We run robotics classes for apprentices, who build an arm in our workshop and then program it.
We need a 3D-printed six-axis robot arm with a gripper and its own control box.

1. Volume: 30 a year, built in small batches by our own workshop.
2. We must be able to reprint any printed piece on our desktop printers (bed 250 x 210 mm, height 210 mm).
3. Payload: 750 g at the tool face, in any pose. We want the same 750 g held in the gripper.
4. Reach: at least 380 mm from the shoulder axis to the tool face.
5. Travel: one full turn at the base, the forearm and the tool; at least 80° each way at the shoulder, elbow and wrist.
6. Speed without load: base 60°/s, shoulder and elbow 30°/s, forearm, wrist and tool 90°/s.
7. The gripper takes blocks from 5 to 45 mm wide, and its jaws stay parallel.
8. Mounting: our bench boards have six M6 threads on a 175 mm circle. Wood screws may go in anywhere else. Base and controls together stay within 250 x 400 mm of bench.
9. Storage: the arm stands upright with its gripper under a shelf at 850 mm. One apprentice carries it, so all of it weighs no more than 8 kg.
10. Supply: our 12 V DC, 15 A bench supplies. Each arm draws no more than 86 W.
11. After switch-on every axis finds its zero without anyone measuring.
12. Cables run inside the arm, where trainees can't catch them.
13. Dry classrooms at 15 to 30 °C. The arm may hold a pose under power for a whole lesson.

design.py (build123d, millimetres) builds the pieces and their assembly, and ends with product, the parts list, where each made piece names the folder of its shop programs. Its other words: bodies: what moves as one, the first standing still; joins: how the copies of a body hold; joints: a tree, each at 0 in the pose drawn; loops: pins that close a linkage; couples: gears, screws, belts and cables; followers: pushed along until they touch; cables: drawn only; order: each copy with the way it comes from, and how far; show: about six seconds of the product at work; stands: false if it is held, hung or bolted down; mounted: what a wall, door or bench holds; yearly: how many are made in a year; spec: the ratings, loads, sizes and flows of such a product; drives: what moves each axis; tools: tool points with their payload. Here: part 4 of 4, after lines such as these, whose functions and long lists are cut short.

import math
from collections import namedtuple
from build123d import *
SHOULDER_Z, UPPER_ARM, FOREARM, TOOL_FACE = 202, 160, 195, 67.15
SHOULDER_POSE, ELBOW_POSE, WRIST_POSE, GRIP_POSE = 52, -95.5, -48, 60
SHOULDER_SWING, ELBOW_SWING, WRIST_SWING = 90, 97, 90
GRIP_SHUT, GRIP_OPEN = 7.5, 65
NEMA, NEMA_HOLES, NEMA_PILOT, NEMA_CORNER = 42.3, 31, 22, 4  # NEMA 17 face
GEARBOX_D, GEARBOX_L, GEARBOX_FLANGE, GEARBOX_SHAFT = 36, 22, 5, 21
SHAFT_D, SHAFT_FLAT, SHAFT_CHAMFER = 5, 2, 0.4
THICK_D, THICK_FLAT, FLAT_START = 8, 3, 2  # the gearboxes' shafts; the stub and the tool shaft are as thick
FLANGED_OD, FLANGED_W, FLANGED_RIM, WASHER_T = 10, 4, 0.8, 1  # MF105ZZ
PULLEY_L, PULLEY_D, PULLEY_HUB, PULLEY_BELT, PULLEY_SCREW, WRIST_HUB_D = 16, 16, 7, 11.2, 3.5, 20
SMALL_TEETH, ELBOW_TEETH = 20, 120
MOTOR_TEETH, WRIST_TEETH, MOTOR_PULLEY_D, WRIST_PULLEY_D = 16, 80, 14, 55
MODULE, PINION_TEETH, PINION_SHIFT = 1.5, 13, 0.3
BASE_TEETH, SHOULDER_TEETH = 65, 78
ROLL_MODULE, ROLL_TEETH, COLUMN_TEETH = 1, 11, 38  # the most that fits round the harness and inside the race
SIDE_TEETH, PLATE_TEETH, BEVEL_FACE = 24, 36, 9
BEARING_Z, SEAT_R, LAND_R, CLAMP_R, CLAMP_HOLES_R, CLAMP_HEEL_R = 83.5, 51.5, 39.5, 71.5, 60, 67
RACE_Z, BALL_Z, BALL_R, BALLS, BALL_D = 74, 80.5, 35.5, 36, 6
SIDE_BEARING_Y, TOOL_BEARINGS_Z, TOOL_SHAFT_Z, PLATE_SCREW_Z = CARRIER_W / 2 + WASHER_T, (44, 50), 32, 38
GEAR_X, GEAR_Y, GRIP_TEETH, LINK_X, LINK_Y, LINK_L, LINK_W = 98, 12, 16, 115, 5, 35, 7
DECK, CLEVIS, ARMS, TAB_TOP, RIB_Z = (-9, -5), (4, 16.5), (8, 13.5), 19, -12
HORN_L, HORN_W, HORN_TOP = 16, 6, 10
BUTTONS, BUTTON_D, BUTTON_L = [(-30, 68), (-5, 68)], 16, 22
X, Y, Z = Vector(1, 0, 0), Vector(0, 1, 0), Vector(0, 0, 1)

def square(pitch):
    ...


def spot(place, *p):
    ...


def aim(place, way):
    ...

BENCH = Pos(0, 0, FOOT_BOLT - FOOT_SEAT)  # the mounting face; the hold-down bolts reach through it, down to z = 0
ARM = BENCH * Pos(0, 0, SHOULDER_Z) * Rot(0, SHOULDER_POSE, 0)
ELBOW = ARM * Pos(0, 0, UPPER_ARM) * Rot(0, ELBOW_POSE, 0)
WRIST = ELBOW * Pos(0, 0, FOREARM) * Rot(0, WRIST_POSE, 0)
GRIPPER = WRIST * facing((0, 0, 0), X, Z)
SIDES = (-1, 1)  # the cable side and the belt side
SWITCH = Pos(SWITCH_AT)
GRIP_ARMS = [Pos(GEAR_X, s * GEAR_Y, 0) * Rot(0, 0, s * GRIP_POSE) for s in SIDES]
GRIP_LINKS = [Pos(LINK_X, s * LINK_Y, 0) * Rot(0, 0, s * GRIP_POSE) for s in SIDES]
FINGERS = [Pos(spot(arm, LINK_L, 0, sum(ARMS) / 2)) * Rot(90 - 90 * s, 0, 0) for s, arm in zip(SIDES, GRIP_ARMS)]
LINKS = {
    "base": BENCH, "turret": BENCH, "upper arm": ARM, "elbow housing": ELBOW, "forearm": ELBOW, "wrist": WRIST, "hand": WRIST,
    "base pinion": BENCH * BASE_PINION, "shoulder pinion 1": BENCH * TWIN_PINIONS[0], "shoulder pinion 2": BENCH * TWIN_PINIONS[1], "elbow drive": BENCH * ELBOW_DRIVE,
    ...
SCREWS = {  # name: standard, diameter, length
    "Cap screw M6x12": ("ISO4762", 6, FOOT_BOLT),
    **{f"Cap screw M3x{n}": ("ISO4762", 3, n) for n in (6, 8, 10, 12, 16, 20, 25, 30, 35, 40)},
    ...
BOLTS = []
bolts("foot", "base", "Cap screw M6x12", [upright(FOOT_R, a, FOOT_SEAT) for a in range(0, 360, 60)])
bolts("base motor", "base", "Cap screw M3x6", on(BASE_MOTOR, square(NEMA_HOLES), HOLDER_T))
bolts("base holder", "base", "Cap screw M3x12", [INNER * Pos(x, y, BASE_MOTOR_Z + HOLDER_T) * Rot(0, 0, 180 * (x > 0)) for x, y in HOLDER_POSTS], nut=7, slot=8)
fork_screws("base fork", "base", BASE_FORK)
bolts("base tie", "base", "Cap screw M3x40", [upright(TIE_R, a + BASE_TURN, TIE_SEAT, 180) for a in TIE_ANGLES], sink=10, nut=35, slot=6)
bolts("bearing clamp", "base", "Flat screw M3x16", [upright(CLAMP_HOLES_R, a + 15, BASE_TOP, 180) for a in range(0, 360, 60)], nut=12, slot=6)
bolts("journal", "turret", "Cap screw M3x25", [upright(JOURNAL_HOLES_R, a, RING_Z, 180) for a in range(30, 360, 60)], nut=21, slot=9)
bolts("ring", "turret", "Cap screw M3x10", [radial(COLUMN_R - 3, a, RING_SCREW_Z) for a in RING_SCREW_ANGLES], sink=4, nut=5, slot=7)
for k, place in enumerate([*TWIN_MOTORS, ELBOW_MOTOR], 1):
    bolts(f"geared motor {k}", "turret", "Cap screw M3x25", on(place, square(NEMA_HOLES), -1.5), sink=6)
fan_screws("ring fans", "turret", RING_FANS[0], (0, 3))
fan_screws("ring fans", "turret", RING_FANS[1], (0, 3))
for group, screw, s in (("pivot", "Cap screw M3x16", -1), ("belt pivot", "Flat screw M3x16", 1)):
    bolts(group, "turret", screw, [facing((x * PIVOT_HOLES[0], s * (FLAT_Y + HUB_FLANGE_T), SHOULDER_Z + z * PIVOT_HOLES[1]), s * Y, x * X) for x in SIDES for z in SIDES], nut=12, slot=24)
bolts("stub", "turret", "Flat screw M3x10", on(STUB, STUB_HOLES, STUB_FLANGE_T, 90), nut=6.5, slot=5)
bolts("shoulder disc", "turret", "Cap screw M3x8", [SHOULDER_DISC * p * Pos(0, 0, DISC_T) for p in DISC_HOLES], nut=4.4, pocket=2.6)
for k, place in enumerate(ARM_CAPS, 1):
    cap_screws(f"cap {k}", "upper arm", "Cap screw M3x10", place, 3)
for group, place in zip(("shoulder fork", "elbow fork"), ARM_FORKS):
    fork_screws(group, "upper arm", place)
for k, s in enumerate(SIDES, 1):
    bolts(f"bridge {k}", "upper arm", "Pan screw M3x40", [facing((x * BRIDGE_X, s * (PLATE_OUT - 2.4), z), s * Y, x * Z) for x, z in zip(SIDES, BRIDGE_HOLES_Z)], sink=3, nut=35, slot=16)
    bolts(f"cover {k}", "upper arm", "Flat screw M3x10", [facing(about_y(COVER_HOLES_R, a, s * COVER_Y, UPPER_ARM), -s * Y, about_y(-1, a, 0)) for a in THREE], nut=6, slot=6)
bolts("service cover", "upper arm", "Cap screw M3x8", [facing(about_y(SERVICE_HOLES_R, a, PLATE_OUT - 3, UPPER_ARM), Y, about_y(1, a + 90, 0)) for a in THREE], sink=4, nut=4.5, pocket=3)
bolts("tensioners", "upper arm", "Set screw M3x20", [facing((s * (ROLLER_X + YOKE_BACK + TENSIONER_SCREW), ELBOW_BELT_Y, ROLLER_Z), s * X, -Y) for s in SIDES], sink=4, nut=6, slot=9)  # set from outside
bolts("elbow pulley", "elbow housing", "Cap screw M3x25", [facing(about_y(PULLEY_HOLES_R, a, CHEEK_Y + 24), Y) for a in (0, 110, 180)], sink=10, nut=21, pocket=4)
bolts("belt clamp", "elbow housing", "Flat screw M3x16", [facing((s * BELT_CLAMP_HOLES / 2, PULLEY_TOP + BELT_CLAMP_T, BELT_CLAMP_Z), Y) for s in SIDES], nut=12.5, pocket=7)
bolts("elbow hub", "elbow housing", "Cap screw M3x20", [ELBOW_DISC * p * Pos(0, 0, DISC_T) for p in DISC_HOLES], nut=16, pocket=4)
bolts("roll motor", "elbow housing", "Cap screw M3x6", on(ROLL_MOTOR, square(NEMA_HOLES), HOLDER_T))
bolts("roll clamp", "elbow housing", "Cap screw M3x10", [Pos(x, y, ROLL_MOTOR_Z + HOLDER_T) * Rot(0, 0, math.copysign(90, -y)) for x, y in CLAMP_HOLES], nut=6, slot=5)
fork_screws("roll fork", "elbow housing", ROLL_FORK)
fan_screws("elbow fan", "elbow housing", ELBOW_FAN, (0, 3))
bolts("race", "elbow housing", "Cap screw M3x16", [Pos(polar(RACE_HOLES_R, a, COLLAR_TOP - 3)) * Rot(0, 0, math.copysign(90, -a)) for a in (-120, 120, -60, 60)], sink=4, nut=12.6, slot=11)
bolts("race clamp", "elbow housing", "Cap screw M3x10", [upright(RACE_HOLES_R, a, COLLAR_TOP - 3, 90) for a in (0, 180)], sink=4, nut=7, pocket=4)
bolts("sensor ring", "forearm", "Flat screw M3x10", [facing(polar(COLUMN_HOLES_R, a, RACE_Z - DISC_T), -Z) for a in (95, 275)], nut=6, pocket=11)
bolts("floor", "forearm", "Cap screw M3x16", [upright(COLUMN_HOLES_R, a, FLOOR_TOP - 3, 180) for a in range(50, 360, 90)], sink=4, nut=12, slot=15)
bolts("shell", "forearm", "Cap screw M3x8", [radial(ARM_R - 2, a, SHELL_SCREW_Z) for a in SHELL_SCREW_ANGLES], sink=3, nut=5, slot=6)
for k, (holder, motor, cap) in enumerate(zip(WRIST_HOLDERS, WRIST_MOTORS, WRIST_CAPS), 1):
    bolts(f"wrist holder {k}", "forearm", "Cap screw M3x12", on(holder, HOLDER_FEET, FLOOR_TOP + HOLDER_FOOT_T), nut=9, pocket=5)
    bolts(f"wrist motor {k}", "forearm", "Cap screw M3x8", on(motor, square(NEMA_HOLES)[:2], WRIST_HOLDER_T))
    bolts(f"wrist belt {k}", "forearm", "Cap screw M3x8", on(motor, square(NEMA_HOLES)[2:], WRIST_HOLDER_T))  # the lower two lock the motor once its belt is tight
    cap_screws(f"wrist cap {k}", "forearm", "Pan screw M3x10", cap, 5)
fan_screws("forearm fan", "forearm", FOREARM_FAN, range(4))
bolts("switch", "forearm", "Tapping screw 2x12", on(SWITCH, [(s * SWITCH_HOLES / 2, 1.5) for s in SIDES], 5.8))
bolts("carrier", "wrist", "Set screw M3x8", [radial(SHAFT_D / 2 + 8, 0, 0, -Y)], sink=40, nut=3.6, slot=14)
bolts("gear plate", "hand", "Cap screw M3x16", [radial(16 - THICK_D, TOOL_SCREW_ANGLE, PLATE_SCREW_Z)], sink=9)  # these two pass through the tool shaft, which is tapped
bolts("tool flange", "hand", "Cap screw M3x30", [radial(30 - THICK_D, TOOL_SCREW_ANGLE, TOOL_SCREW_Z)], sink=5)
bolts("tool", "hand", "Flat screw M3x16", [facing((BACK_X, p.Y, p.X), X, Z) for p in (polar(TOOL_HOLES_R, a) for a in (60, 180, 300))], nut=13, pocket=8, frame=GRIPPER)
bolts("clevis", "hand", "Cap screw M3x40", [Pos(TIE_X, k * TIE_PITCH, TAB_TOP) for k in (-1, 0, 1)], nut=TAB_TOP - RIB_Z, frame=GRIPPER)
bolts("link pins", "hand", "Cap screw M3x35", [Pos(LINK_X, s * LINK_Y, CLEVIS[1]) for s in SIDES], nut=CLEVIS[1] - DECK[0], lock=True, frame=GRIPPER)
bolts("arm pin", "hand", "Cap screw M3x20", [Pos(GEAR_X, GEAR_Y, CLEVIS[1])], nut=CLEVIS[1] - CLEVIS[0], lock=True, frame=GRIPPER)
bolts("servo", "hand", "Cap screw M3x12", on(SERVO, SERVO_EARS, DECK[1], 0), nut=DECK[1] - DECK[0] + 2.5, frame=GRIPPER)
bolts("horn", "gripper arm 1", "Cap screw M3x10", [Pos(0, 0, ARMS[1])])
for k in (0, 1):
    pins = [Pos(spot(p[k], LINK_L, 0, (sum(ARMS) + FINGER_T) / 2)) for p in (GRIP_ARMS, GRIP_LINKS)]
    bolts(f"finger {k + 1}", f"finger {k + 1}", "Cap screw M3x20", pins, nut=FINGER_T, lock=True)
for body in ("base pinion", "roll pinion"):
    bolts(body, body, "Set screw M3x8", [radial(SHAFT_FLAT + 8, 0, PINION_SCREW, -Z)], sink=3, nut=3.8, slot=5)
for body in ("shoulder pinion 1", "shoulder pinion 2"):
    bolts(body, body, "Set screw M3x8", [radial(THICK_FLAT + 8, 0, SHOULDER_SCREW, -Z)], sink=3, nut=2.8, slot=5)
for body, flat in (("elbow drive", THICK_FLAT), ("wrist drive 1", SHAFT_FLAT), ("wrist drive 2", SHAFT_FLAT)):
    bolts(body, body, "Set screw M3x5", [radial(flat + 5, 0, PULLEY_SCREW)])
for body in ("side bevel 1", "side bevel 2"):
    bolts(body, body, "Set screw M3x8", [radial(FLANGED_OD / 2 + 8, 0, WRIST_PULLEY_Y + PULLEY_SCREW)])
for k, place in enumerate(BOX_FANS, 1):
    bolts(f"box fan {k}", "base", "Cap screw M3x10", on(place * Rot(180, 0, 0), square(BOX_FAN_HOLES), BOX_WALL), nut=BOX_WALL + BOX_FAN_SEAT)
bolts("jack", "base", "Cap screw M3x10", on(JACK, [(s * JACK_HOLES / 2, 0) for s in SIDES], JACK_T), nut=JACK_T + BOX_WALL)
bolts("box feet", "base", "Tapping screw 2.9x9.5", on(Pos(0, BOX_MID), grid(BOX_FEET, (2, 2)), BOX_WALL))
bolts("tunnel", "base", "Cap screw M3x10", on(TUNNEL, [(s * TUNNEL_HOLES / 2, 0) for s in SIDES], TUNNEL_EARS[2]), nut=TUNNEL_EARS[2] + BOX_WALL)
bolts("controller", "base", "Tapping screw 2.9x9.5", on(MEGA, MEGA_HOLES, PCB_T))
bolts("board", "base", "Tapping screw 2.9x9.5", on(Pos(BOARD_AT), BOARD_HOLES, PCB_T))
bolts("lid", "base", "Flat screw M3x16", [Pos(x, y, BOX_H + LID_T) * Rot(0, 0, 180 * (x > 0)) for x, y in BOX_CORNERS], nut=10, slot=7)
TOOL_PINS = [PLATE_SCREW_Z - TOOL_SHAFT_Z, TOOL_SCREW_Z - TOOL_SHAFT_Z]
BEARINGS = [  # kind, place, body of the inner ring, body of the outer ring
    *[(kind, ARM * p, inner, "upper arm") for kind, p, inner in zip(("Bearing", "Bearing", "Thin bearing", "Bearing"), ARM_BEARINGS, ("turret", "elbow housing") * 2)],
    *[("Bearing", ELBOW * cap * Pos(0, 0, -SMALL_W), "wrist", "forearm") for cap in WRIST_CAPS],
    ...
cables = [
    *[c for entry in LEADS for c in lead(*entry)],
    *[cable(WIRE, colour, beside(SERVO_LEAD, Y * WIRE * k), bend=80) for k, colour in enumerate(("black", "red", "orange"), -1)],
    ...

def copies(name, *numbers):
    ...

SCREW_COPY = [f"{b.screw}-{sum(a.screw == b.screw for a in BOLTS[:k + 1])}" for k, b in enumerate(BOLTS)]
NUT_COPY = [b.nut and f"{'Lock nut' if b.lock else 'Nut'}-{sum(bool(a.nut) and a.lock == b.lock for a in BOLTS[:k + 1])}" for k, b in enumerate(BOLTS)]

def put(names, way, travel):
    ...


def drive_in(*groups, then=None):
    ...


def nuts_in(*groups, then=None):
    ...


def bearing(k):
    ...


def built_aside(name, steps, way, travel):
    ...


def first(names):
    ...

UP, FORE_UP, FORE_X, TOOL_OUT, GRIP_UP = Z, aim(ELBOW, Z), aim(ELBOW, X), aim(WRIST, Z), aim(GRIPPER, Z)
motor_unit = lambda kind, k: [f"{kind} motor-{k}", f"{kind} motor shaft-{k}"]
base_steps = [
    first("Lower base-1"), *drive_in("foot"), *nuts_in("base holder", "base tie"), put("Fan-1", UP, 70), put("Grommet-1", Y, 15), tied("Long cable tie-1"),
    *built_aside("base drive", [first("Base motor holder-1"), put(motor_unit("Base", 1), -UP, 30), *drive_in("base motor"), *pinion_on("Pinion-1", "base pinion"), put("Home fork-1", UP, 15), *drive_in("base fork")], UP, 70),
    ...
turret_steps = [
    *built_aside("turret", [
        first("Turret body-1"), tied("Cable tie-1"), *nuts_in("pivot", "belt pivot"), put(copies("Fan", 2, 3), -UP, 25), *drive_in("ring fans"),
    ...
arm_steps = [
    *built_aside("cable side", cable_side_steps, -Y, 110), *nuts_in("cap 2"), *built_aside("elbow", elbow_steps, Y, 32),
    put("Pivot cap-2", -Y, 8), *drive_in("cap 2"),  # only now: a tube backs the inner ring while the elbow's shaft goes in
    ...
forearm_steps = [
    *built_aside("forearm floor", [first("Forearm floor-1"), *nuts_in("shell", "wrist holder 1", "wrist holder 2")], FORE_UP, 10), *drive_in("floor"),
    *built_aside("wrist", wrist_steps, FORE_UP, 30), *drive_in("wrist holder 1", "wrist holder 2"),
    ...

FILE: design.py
gripper_steps = [
    put("Gripper frame-1", TOOL_OUT, 8), *drive_in("tool", "servo"),
    *built_aside("gripper clevis", [first("Gripper clevis-1"), put("Driven arm-1", aim(GRIPPER, -Y), 30), put("Geared arm-1", aim(GRIPPER, Y), 30), *drive_in("arm pin"), *nuts_in("arm pin")], aim(GRIPPER, Y), 70),
    *drive_in("clevis"), *nuts_in("clevis"), put(["Servo-1", "Servo horn-1"], -GRIP_UP, 25), *nuts_in("servo"), *drive_in("horn"),
    put(copies("Gripper link", 1, 2), TOOL_OUT, 15), *drive_in("link pins"), *nuts_in("link pins"),
    put(copies("Finger", 1, 2), TOOL_OUT, 35), *drive_in("finger 1", "finger 2"), *nuts_in("finger 1", "finger 2"),
    *[put(f"Jaw pad-{k}", aim(GRIPPER * p, -Y), 10) for k, p in enumerate(FINGERS, 1)],
]
box_steps = [
    first("Control box-1"), put("Grommet-2", -Y, 10), put("Harness tunnel-1", -Y, 40), *drive_in("tunnel"), *nuts_in("tunnel", then=60 * UP),  # its screws can't be reached once the box stands behind the base
    *drive_in("box feet"), *nuts_in("lid"), put(copies("Box fan", 1, 2), UP, 90), *drive_in("box fan 1", "box fan 2"), *nuts_in("box fan 1", "box fan 2", then=90 * UP),
    put("Controller-1", UP, 90), *drive_in("controller"), put("Driver board-1", UP, 80), *drive_in("board"),
    put("Power jack-1", Y, 18), *drive_in("jack"), *nuts_in("jack", then=60 * UP), put(["Power button-1", "Reset button-1"], Y, 28), put(copies("Button nut", 1, 2), -Y, 25), put("Box lid-1", UP, 10), *drive_in("lid"),
]

bodies = {
    "base": ["Lower base-1"],
    "turret": ["Base bearing inner ring-1", "Base gear-1", "Turret bottom-1", "Turret body-1", "Turret top-1", *copies("Geared motor", 1, 2, 3), "Shoulder pivot-1", "Shoulder shaft-1", "Belt pivot-1", "Stub shaft-1",
               "Sensor disc-1", *copies("Fan", 2, 3), "Cable tie-1"],
    "upper arm": ["Cable side plate-1", "Cable side lobe-1", "Belt side plate-1", "Belt side lobe-1", "Service cover-1", "Bridge-1", *copies("Lobe cover", 1, 2), *copies("Pivot cap", 1, 2, 3, 4), *copies("Tensioner", 1, 2), *copies("Roller pin", 1, 2),
                  *copies("Roller sleeve", 1, 2), *copies("Roller bearing inner ring", 1, 2), "Elbow belt-1", *copies("Home fork", 2, 3), "Cable tie-3"],
    "elbow housing": ["Elbow housing-1", "Elbow pulley-1", "Belt clamp-1", "Elbow hub-1", "Elbow shaft-1", "Sensor disc-2", "Roll motor clamp-1", "Short motor-1", "Outer race-1", "Race clamp-1", "Home fork-4", "Fan-4", "Cable tie-2",
                      *copies("Ball", *range(1, BALLS + 1))],  # the balls roll at half the forearm's speed
    "forearm": ["Geared column-1", "Sensor ring-1", "Forearm floor-1", "Forearm shell-1", *copies("Wrist motor holder", 1, 2), *copies("Short motor", 2, 3), *copies("Wrist belt", 1, 2), *copies("Pivot cap", 5, 6),
                "Wrist switch-1", "Servo socket-1", "Fan-5"],
    "switch lever": ["Wrist switch lever-1"],
    "wrist": ["Wrist carrier-1", "Wrist shaft-1", *copies("Washer", 1, 2), *copies("Spacer", 1, 2)],
    "hand": ["Gear plate-1", "Tool shaft-1", "Shim-1", "Tool flange-1", "Gripper frame-1", "Gripper clevis-1", "Servo-1"],
    "base pinion": ["Base motor shaft-1", "Pinion-1"],
    "elbow drive": ["Geared motor shaft-3", "Gearbox pulley-1"],
    "roll pinion": ["Short motor shaft-1", "Roll pinion-1"],
    "gripper arm 1": ["Servo horn-1", "Driven arm-1"],
    "gripper arm 2": ["Geared arm-1"],
}
for k in (1, 2):
    bodies |= {f"shoulder pinion {k}": [f"Geared motor shaft-{k}", f"Shoulder pinion-{k}"], f"roller {k}": [f"Roller-{k}", f"Roller bearing outer ring-{k}"], f"wrist drive {k}": [f"Short motor shaft-{k + 1}", f"Motor pulley-{k}"],
               f"side bevel {k}": [f"Side bevel-{k}", f"Wrist pulley-{k}"], f"gripper link {k}": [f"Gripper link-{k}"], f"finger {k}": [f"Finger-{k}", f"Jaw pad-{k}"]}
for k, (_, _, inner, outer) in enumerate(BEARINGS, 1):
    bodies[inner].append(bearing(k)[0])
    bodies[outer].append(bearing(k)[1])
for b, screw, nut in zip(BOLTS, SCREW_COPY, NUT_COPY):
    bodies[b.body] += [screw, nut] if nut else [screw]


def hinge(name, on_body, moves, place, axis=None, **more):
    return {"name": name, "type": "hinge", "on": on_body, "moves": moves, "at": place.position, "axis": axis or aim(place, Z), **more}


def wheel(body, on_body, axis=None):
    return hinge(body, on_body, body, LINKS[body], axis)


def swing(most, pose):
    return [-most - pose, most - pose]


def tapped(d, pitch, ends, male=False):
    return [{"male": male, "d": d, "pitch": pitch, "from": a, "to": b} for a, b in ends]


def motor_holes(z):
    return tapped(3, 0.5, [([x, y, z], [x, y, z - 6]) for x, y in square(NEMA_HOLES)])


def pulley(teeth, hub, bore, grams):
    # Each is sold with two set screws; one is drawn
    return {"bought": f"GT2 pulley, {teeth} teeth, {bore} mm bore", "material": "aluminium", "finish": "aluminium", "grams": grams, "threads": tapped(3, 0.5, [([hub / 2, 0, PULLEY_SCREW], [bore / 2, 0, PULLEY_SCREW])])}


def made(names, material, finish):
    return {name: {"folder": name.lower().replace(" ", "_"), "material": material, "finish": finish} for name in names.split(", ")}


RED, PURPLE, STEEL, DARK = "#dc1410 plastic", "#4c2148 plastic", "steel", "blackened steel"
BASE_STEPPER = "stepper motor NEMA 17, 40 mm, 0.39 N m, 1.2 A"
SHORT_STEPPER = "stepper motor NEMA 17, 34 mm, 0.216 N m, 0.4 A"
GEARED_STEPPER = "stepper motor NEMA 17, 34 mm, 0.4 A, with planetary gearbox 5.18:1, 1.21 N m, 8 mm shaft"
SERVO_NAME = "standard servo MG996R, 5 V, 0.9 N m, with horn"
LEVER_SWITCH = "lever microswitch D2F-L3, 30 V 1 A"
pieces = {
    **made("Lower base, Upper base, Bearing clamp, Turret bottom, Shoulder pivot, Cable side plate, Cable side lobe, Belt side plate, Belt side lobe, Service cover, Lobe cover, Bridge, Pivot cap, Tensioner, Roller, "
           "Elbow pulley, Belt clamp, Elbow hub, Outer race, Race clamp, Geared column, Forearm floor, Forearm shell, Wrist carrier, Side bevel, Gear plate, Tool flange", "PLA", RED),
    **made("Turret body, Turret top, Belt pivot, Elbow housing", "PETG", RED),  # they lie close round warm motors
    **made("Base motor holder, Pinion, Shoulder pinion, Roll motor clamp, Roll pinion, Wrist motor holder", "ABS", RED),
    **made("Base gear, Sensor disc, Sensor ring", "PLA", "black paint"),  # so that the light of the forks can't pass their walls
    **made("Gripper frame, Gripper clevis, Driven arm, Geared arm, Gripper link, Finger, Control box, Box lid, Harness tunnel", "PLA", PURPLE),
    **made("Elbow shaft, Wrist shaft, Shoulder shaft", "hardened shaft steel", STEEL),
    **made("Stub shaft", "steel C45", STEEL),
    "Tool shaft": {"folder": "tool_shaft", "material": "steel C45", "finish": STEEL, "threads": tapped(3, 0.5, [([THICK_D / 2, 0, z], [-THICK_D / 2, 0, z]) for z in TOOL_PINS])},
    **made("Driver board", "FR4", "green"),
    "Base motor": {"bought": BASE_STEPPER, "material": "steel", "finish": DARK, "grams": 273, "threads": motor_holes(0)},
    "Base motor shaft": {"bought": BASE_STEPPER, "material": "steel", "finish": STEEL, "grams": 7},
    "Short motor": {"bought": SHORT_STEPPER, "material": "steel", "finish": DARK, "grams": 213, "threads": motor_holes(0)},
    "Short motor shaft": {"bought": SHORT_STEPPER, "material": "steel", "finish": STEEL, "grams": 7},
    "Geared motor": {"bought": GEARED_STEPPER, "material": "steel", "finish": DARK, "grams": 404, "threads": motor_holes(-GEARBOX_L)},  # held by its square flange; the holes in the gearbox's face are left out
    "Geared motor shaft": {"bought": GEARED_STEPPER, "material": "steel", "finish": STEEL, "grams": 16},
    "Servo": {"bought": SERVO_NAME, "material": "ABS", "finish": "black plastic", "grams": 50},
    "Servo horn": {"bought": SERVO_NAME, "material": "brass", "finish": "brass", "grams": 5, "threads": tapped(3, 0.5, [([0, 0, HORN_TOP], [0, 0, 1])])},
    "Base bearing inner ring": {"bought": "ball bearing 16014ZZ 70 x 110 x 13", "material": "steel", "finish": STEEL, "grams": 160},
    "Base bearing outer ring": {"bought": "ball bearing 16014ZZ 70 x 110 x 13", "material": "steel", "finish": STEEL, "grams": 280},
    "Bearing inner ring": {"bought": "BEARING 625"},
    "Bearing outer ring": {"bought": "BEARING 625"},
    "Thin bearing inner ring": {"bought": "BEARING 688"},
    "Thin bearing outer ring": {"bought": "BEARING 688"},
    "Pulley bearing inner ring": {"bought": "flanged ball bearing MF105ZZ 5 x 10 x 4", "material": "steel", "finish": STEEL, "grams": 0.4},
    "Pulley bearing outer ring": {"bought": "flanged ball bearing MF105ZZ 5 x 10 x 4", "material": "steel", "finish": STEEL, "grams": 1},
    "Roller bearing inner ring": {"bought": "flanged ball bearing MF84ZZ 4 x 8 x 3", "material": "steel", "finish": STEEL, "grams": 0.2},
    "Roller bearing outer ring": {"bought": "flanged ball bearing MF84ZZ 4 x 8 x 3", "material": "steel", "finish": STEEL, "grams": 0.5},
    "Support bearing inner ring": {"bought": "ball bearing MR128ZZ 8 x 12 x 3.5", "material": "steel", "finish": STEEL, "grams": 0.4},
    "Support bearing outer ring": {"bought": "ball bearing MR128ZZ 8 x 12 x 3.5", "material": "steel", "finish": STEEL, "grams": 0.6},
    "Ball": {"bought": "BALL 6"},
    "Roller pin": {"bought": "ISO2338 4x20"},
    "Roller sleeve": {"bought": "spacer sleeve 4.1 x 5 x 6", "material": "brass", "finish": "brass", "grams": 0.3},
    "Washer": {"bought": "ISO7089 M5"},
    "Spacer": {"bought": "spacer sleeve 5.2 x 8 x 4", "material": "aluminium", "finish": "aluminium", "grams": 0.3},
    "Shim": {"bought": "shim washer 8 x 12 x 1", "material": "steel", "finish": STEEL, "grams": 0.5},
    "Motor pulley": pulley(MOTOR_TEETH, MOTOR_PULLEY_D, SHAFT_D, 4),
    "Gearbox pulley": pulley(SMALL_TEETH, PULLEY_D, THICK_D, 4),
    "Wrist pulley": pulley(WRIST_TEETH, WRIST_HUB_D, FLANGED_OD, 52),
    "Elbow belt": {"bought": "GT2 toothed belt, 6 wide, open, cut to 502", "material": "rubber", "finish": "black rubber", "grams": 4},  # drawn closed and smooth; its ends lie in the elbow pulley's slot
    "Wrist belt": {"bought": "GT2 toothed belt 250 x 6", "material": "rubber", "finish": "black rubber", "grams": 2},  # drawn without its teeth
    "Fan": {"bought": "fan 40 x 40 x 10, 12 V 1 W", "material": "PBT", "finish": "black plastic", "grams": 14},
    "Box fan": {"bought": "fan 80 x 80 x 15, 12 V 1.8 W", "material": "PBT", "finish": "black plastic", "grams": 50},
    "Home fork": {"bought": "slotted optical switch, 3 mm gap, 5 V, with three-way socket", "material": "PC", "finish": "black plastic", "grams": 2},
    "Wrist switch": {"bought": LEVER_SWITCH, "material": "PBT", "finish": "black plastic", "grams": 0.6},
    "Wrist switch lever": {"bought": LEVER_SWITCH, "material": "stainless spring steel", "finish": STEEL, "grams": 0.1},
    "Servo socket": {"bought": "three-way servo socket, 2.54 mm, 3 A", "material": "PA6", "finish": "black plastic", "grams": 0.5},
    "Controller": {"bought": "microcontroller board Arduino Mega 2560", "material": "FR4", "finish": "#0f6f8f plastic", "grams": 37},
    "Power button": {"bought": "latching push switch 16 mm, 12 V 10 A", "material": "stainless steel", "finish": STEEL, "grams": 14, "threads": tapped(BUTTON_D, 1, [([0, 0, 0], [0, 0, -14])], True)},
    "Reset button": {"bought": "push button 16 mm, 12 V 2 A", "material": "stainless steel", "finish": STEEL, "grams": 14, "threads": tapped(BUTTON_D, 1, [([0, 0, 0], [0, 0, -14])], True)},
    "Button nut": {"bought": "panel nut M16 x 1", "material": "brass", "finish": STEEL, "grams": 2, "threads": tapped(BUTTON_D, 1, [([0, 0, 0], [0, 0, 2.5])])},
    "Power jack": {"bought": "panel socket XT60E-M, two poles, 30 A", "material": "PA6", "finish": "yellow plastic", "grams": 8},
    "Long cable tie": {"bought": "cable tie 2.5 x 140", "material": "PA6", "finish": "black plastic", "grams": 0.4, "flexible": True},  # ties are drawn without their heads
    "Cable tie": {"bought": "cable tie 2.5 x 100", "material": "PA6", "finish": "black plastic", "grams": 0.3, "flexible": True},
    "Grommet": {"bought": "cable grommet 24 x 28 x 3", "material": "rubber", "finish": "black rubber", "grams": 3},
    "Jaw pad": {"bought": "self-adhesive rubber strip 15 x 1, cut to 32", "material": "rubber", "finish": "black rubber", "grams": 0.6},
    **{name: {"bought": f"{standard} {'' if standard == 'TAPPING' else 'M'}{d}x{length}", "finish": STEEL if standard in ("ISO7045", "TAPPING") else DARK} for name, (standard, d, length) in SCREWS.items()},
    "Pan screw M3x40": {"bought": "pan head screw DIN 7985 M3 x 40", "material": "steel", "finish": STEEL, "grams": 2.3, "threads": tapped(3, 0.5, [([0, 0, 0], [0, 0, -40])], True)},
    "Nut": {"bought": "ISO4032 M3"},
    "Lock nut": {"bought": "ISO10511 M3"},
}

pressed = [
    ("Base bearing outer ring-1", "Upper base-1"), ("Base bearing inner ring-1", "Base gear-1"), ("Shoulder shaft-1", "Shoulder pivot-1"),
    *zip(bearing(13), ("Geared motor shaft-3", "Stub shaft-1")),
    ("Elbow shaft-1", "Elbow housing-1"), ("Elbow shaft-1", "Elbow pulley-1"), ("Elbow shaft-1", "Elbow hub-1"),
    *[(bearing(k)[0], name + " shaft-1") for k, name in enumerate(("Shoulder", "Elbow", "Stub", "Elbow", *["Wrist"] * 4, "Tool", "Tool", "Wrist", "Wrist"), 1)],  # small inner rings are push fits, size on size
    *[(bearing(k)[1], seat) for k, seat in enumerate(("Cable side plate-1", "Cable side lobe-1", "Belt side plate-1", "Service cover-1", *copies("Wrist motor holder", 1, 2),
                                                       *copies("Side bevel", 1, 2), *["Wrist carrier-1"] * 2, *copies("Wrist pulley", 1, 2)), 1)],
    *[(f"{a}-{k}", f"{b}-{k}") for k in (1, 2) for a, b in (("Roller bearing inner ring", "Roller pin"), ("Roller bearing outer ring", "Roller"), ("Roller sleeve", "Tensioner"), ("Wrist pulley", "Side bevel"))],
]
glued = [("Servo socket-1", "Forearm shell-1"), *[(f"Jaw pad-{k}", f"Finger-{k}") for k in (1, 2)]]  # epoxy for the socket; the pads are self-adhesive
strapped = [("Long cable tie-1", "Lower base-1"), ("Cable tie-1", "Turret body-1"), ("Cable tie-2", "Elbow housing-1"), ("Cable tie-3", "Cable side plate-1")]
snapped = [("Grommet-1", "Lower base-1"), ("Grommet-2", "Control box-1")]
BEVEL_RATIO = PLATE_TEETH / SIDE_TEETH

product = {
    "name": "Printed six-axis robot arm",
    "yearly": 30,
    "pieces": pieces,
    "bodies": bodies,
    "joins": [[a, b, how] for how, pairs in (("press", pressed), ("glue", glued), ("tie", strapped), ("snap", snapped)) for a, b in pairs],

    "joints": [
        hinge("base", "base", "turret", BENCH * Pos(0, 0, BEARING_Z), range=[-180, 180]),
        hinge("shoulder", "turret", "upper arm", ARM, Y, range=swing(SHOULDER_SWING, SHOULDER_POSE)),
        hinge("elbow", "upper arm", "elbow housing", ELBOW, Y, range=swing(ELBOW_SWING, ELBOW_POSE)),
        hinge("forearm roll", "elbow housing", "forearm", ELBOW * Pos(0, 0, BALL_Z), range=[-180, 180]),
        hinge("wrist bend", "forearm", "wrist", WRIST, Y, range=swing(WRIST_SWING, WRIST_POSE)),
        hinge("tool roll", "wrist", "hand", WRIST * Pos(0, 0, TOOL_BEARINGS_Z[1]), range=[-180, 180]),
        hinge("grip", "hand", "gripper arm 1", LINKS["gripper arm 1"], range=[GRIP_POSE - GRIP_OPEN, GRIP_POSE - GRIP_SHUT]),
        hinge("switch lever", "forearm", "switch lever", ELBOW * SWITCH * Pos(-5.85, 4.5, 2.9), range=[-26, 0]),
        wheel("gripper arm 2", "hand"), wheel("base pinion", "base"), wheel("roll pinion", "elbow housing"),
        wheel("elbow drive", "turret"),  # on the shoulder axis; it also turns with the shoulder, to keep the elbow still; only its part in the elbow's move is coupled
        *[joint for k in (1, 2) for joint in (
            wheel(f"shoulder pinion {k}", "turret", Y), wheel(f"roller {k}", "upper arm", Y), wheel(f"wrist drive {k}", "forearm", Y), wheel(f"side bevel {k}", "wrist", Y), wheel(f"gripper link {k}", "hand"),
            hinge(f"finger {k}", f"gripper arm {k}", f"finger {k}", GRIPPER * GRIP_ARMS[k - 1] * Pos(LINK_L, 0, sum(ARMS) / 2)))],
    ],
    "loops": [{"between": [f"finger {k}", f"gripper link {k}"], "at": spot(GRIPPER * p, LINK_L, 0, sum(ARMS) / 2), "axis": GRIP_UP} for k, p in enumerate(GRIP_LINKS, 1)],
    "couples": [
        {"follows": "base pinion", "drive": "base", "ratio": BASE_TEETH / PINION_TEETH, "between": ["Pinion-1", "Base gear-1"]},
        {"follows": "shoulder pinion 1", "drive": "shoulder", "ratio": SHOULDER_TEETH / PINION_TEETH, "between": ["Shoulder pinion-1", "Cable side plate-1"]},
        {"follows": "shoulder pinion 2", "drive": "shoulder", "ratio": SHOULDER_TEETH / PINION_TEETH, "between": ["Shoulder pinion-2", "Belt side plate-1"]},
        {"follows": "elbow drive", "drive": "elbow", "between": ["Gearbox pulley-1", "Elbow pulley-1"], "belt": "Elbow belt-1"},
        {"follows": "roll pinion", "drive": "forearm roll", "ratio": -COLUMN_TEETH / ROLL_TEETH, "between": ["Roll pinion-1", "Geared column-1"]},
        *[{"follows": f"side bevel {k}", "drive": "tool roll", "ratio": -s * BEVEL_RATIO, "between": [f"Side bevel-{k}", "Gear plate-1"]} for k, s in enumerate(SIDES, 1)],
        # Both wrist motors also turn, the same way, when the wrist bends; only their part in the tool's roll is coupled
        *[{"follows": f"wrist drive {k}", "drive": f"side bevel {k}", "between": [f"Motor pulley-{k}", f"Wrist pulley-{k}"], "belt": f"Wrist belt-{k}"} for k in (1, 2)],
        *[{"follows": f"roller {k}", "drive": "elbow drive", "between": [f"Roller-{k}", "Gearbox pulley-1"], "belt": "Elbow belt-1", "crossed": True} for k in (1, 2)],
        {"follows": "gripper arm 2", "drive": "grip", "ratio": -1, "between": ["Geared arm-1", "Driven arm-1"]},
    ],
    "followers": [{"joint": "switch lever", "between": ["Wrist switch lever-1", "Wrist carrier-1"], "toward": 1}],
    # Steppers hold with current and have no brakes, so the arm is parked upright before it is switched off.
    # Each rating is the motors' holding torque times the last stage, before its losses. Speeds are estimates without load, about twice those with the full payload
    "drives": [
        {"joint": "base", "by": motor_unit("Base", 1), "rated": 1.95, "peak": 1.95, "speed": 60},
        {"joint": "shoulder", "by": motor_unit("Geared", 1), "rated": 14.5, "peak": 14.5, "speed": 30},  # Geared motor-2 gives half of it
        {"joint": "elbow", "by": motor_unit("Geared", 3), "rated": 7.25, "peak": 7.25, "speed": 30, "with": "shoulder"},
        {"joint": "forearm roll", "by": motor_unit("Short", 1), "rated": 0.745, "peak": 0.745, "speed": 90},
        {"joint": "wrist bend", "by": motor_unit("Short", 2), "rated": 2.16, "peak": 2.16, "speed": 90, "with": "tool roll"},  # both wrist motors share this axis and the next
        {"joint": "tool roll", "by": motor_unit("Short", 3), "rated": 3.24, "peak": 3.24, "speed": 90, "with": "wrist bend"},
        {"joint": "grip", "by": ["Servo-1", "Servo horn-1"], "rated": 0.3, "peak": 0.9, "speed": 300},
    ],
    # The 750 g are rated at the tool face. The wrist bends with them in the jaws too; the forearm's roll holds them there only while they lie near the arm's plane.
    "tools": [{"on": "Tool flange-1", "at": spot(WRIST, 0, 0, TOOL_FACE), "payload_kg": 0.75}],
    "cables": cables,
    "order": [*base_steps, *turret_steps, *arm_steps, *forearm_steps, *gripper_steps, *built_aside("control box", box_steps, Y, 50)],
    "show": [
        {"move": {"base": 50, "shoulder": -45, "wrist bend": -40}, "seconds": 1.6},
        {"move": {"grip": 45}, "seconds": 0.4},
        {"move": {"base": -30, "shoulder": -30, "elbow": 45, "forearm roll": 90, "wrist bend": 48}, "seconds": 1.6},
        {"move": {"base": -90, "shoulder": -45, "elbow": 0, "forearm roll": 0, "wrist bend": -40, "tool roll": 120}, "seconds": 1.6},
        {"move": {"grip": 0}, "seconds": 0.4},
        {"move": {"base": 0, "shoulder": 0, "wrist bend": 0, "tool roll": 0}, "seconds": 1.6},
    ],
    "stands": False,
    "mounted": ["Lower base-1", "Control box-1", *[name for name, b in zip(SCREW_COPY, BOLTS) if b.group in ("foot", "box feet")]],
    # The mass is an estimate: 3.5 kg of filament, 2.2 kg of motors, and bearings, screws and boards.
    "spec": {"grams": 6500, "volts": 12, "watts": 86, "mates": [["Lower base-1", "PCD 175"]]},
}
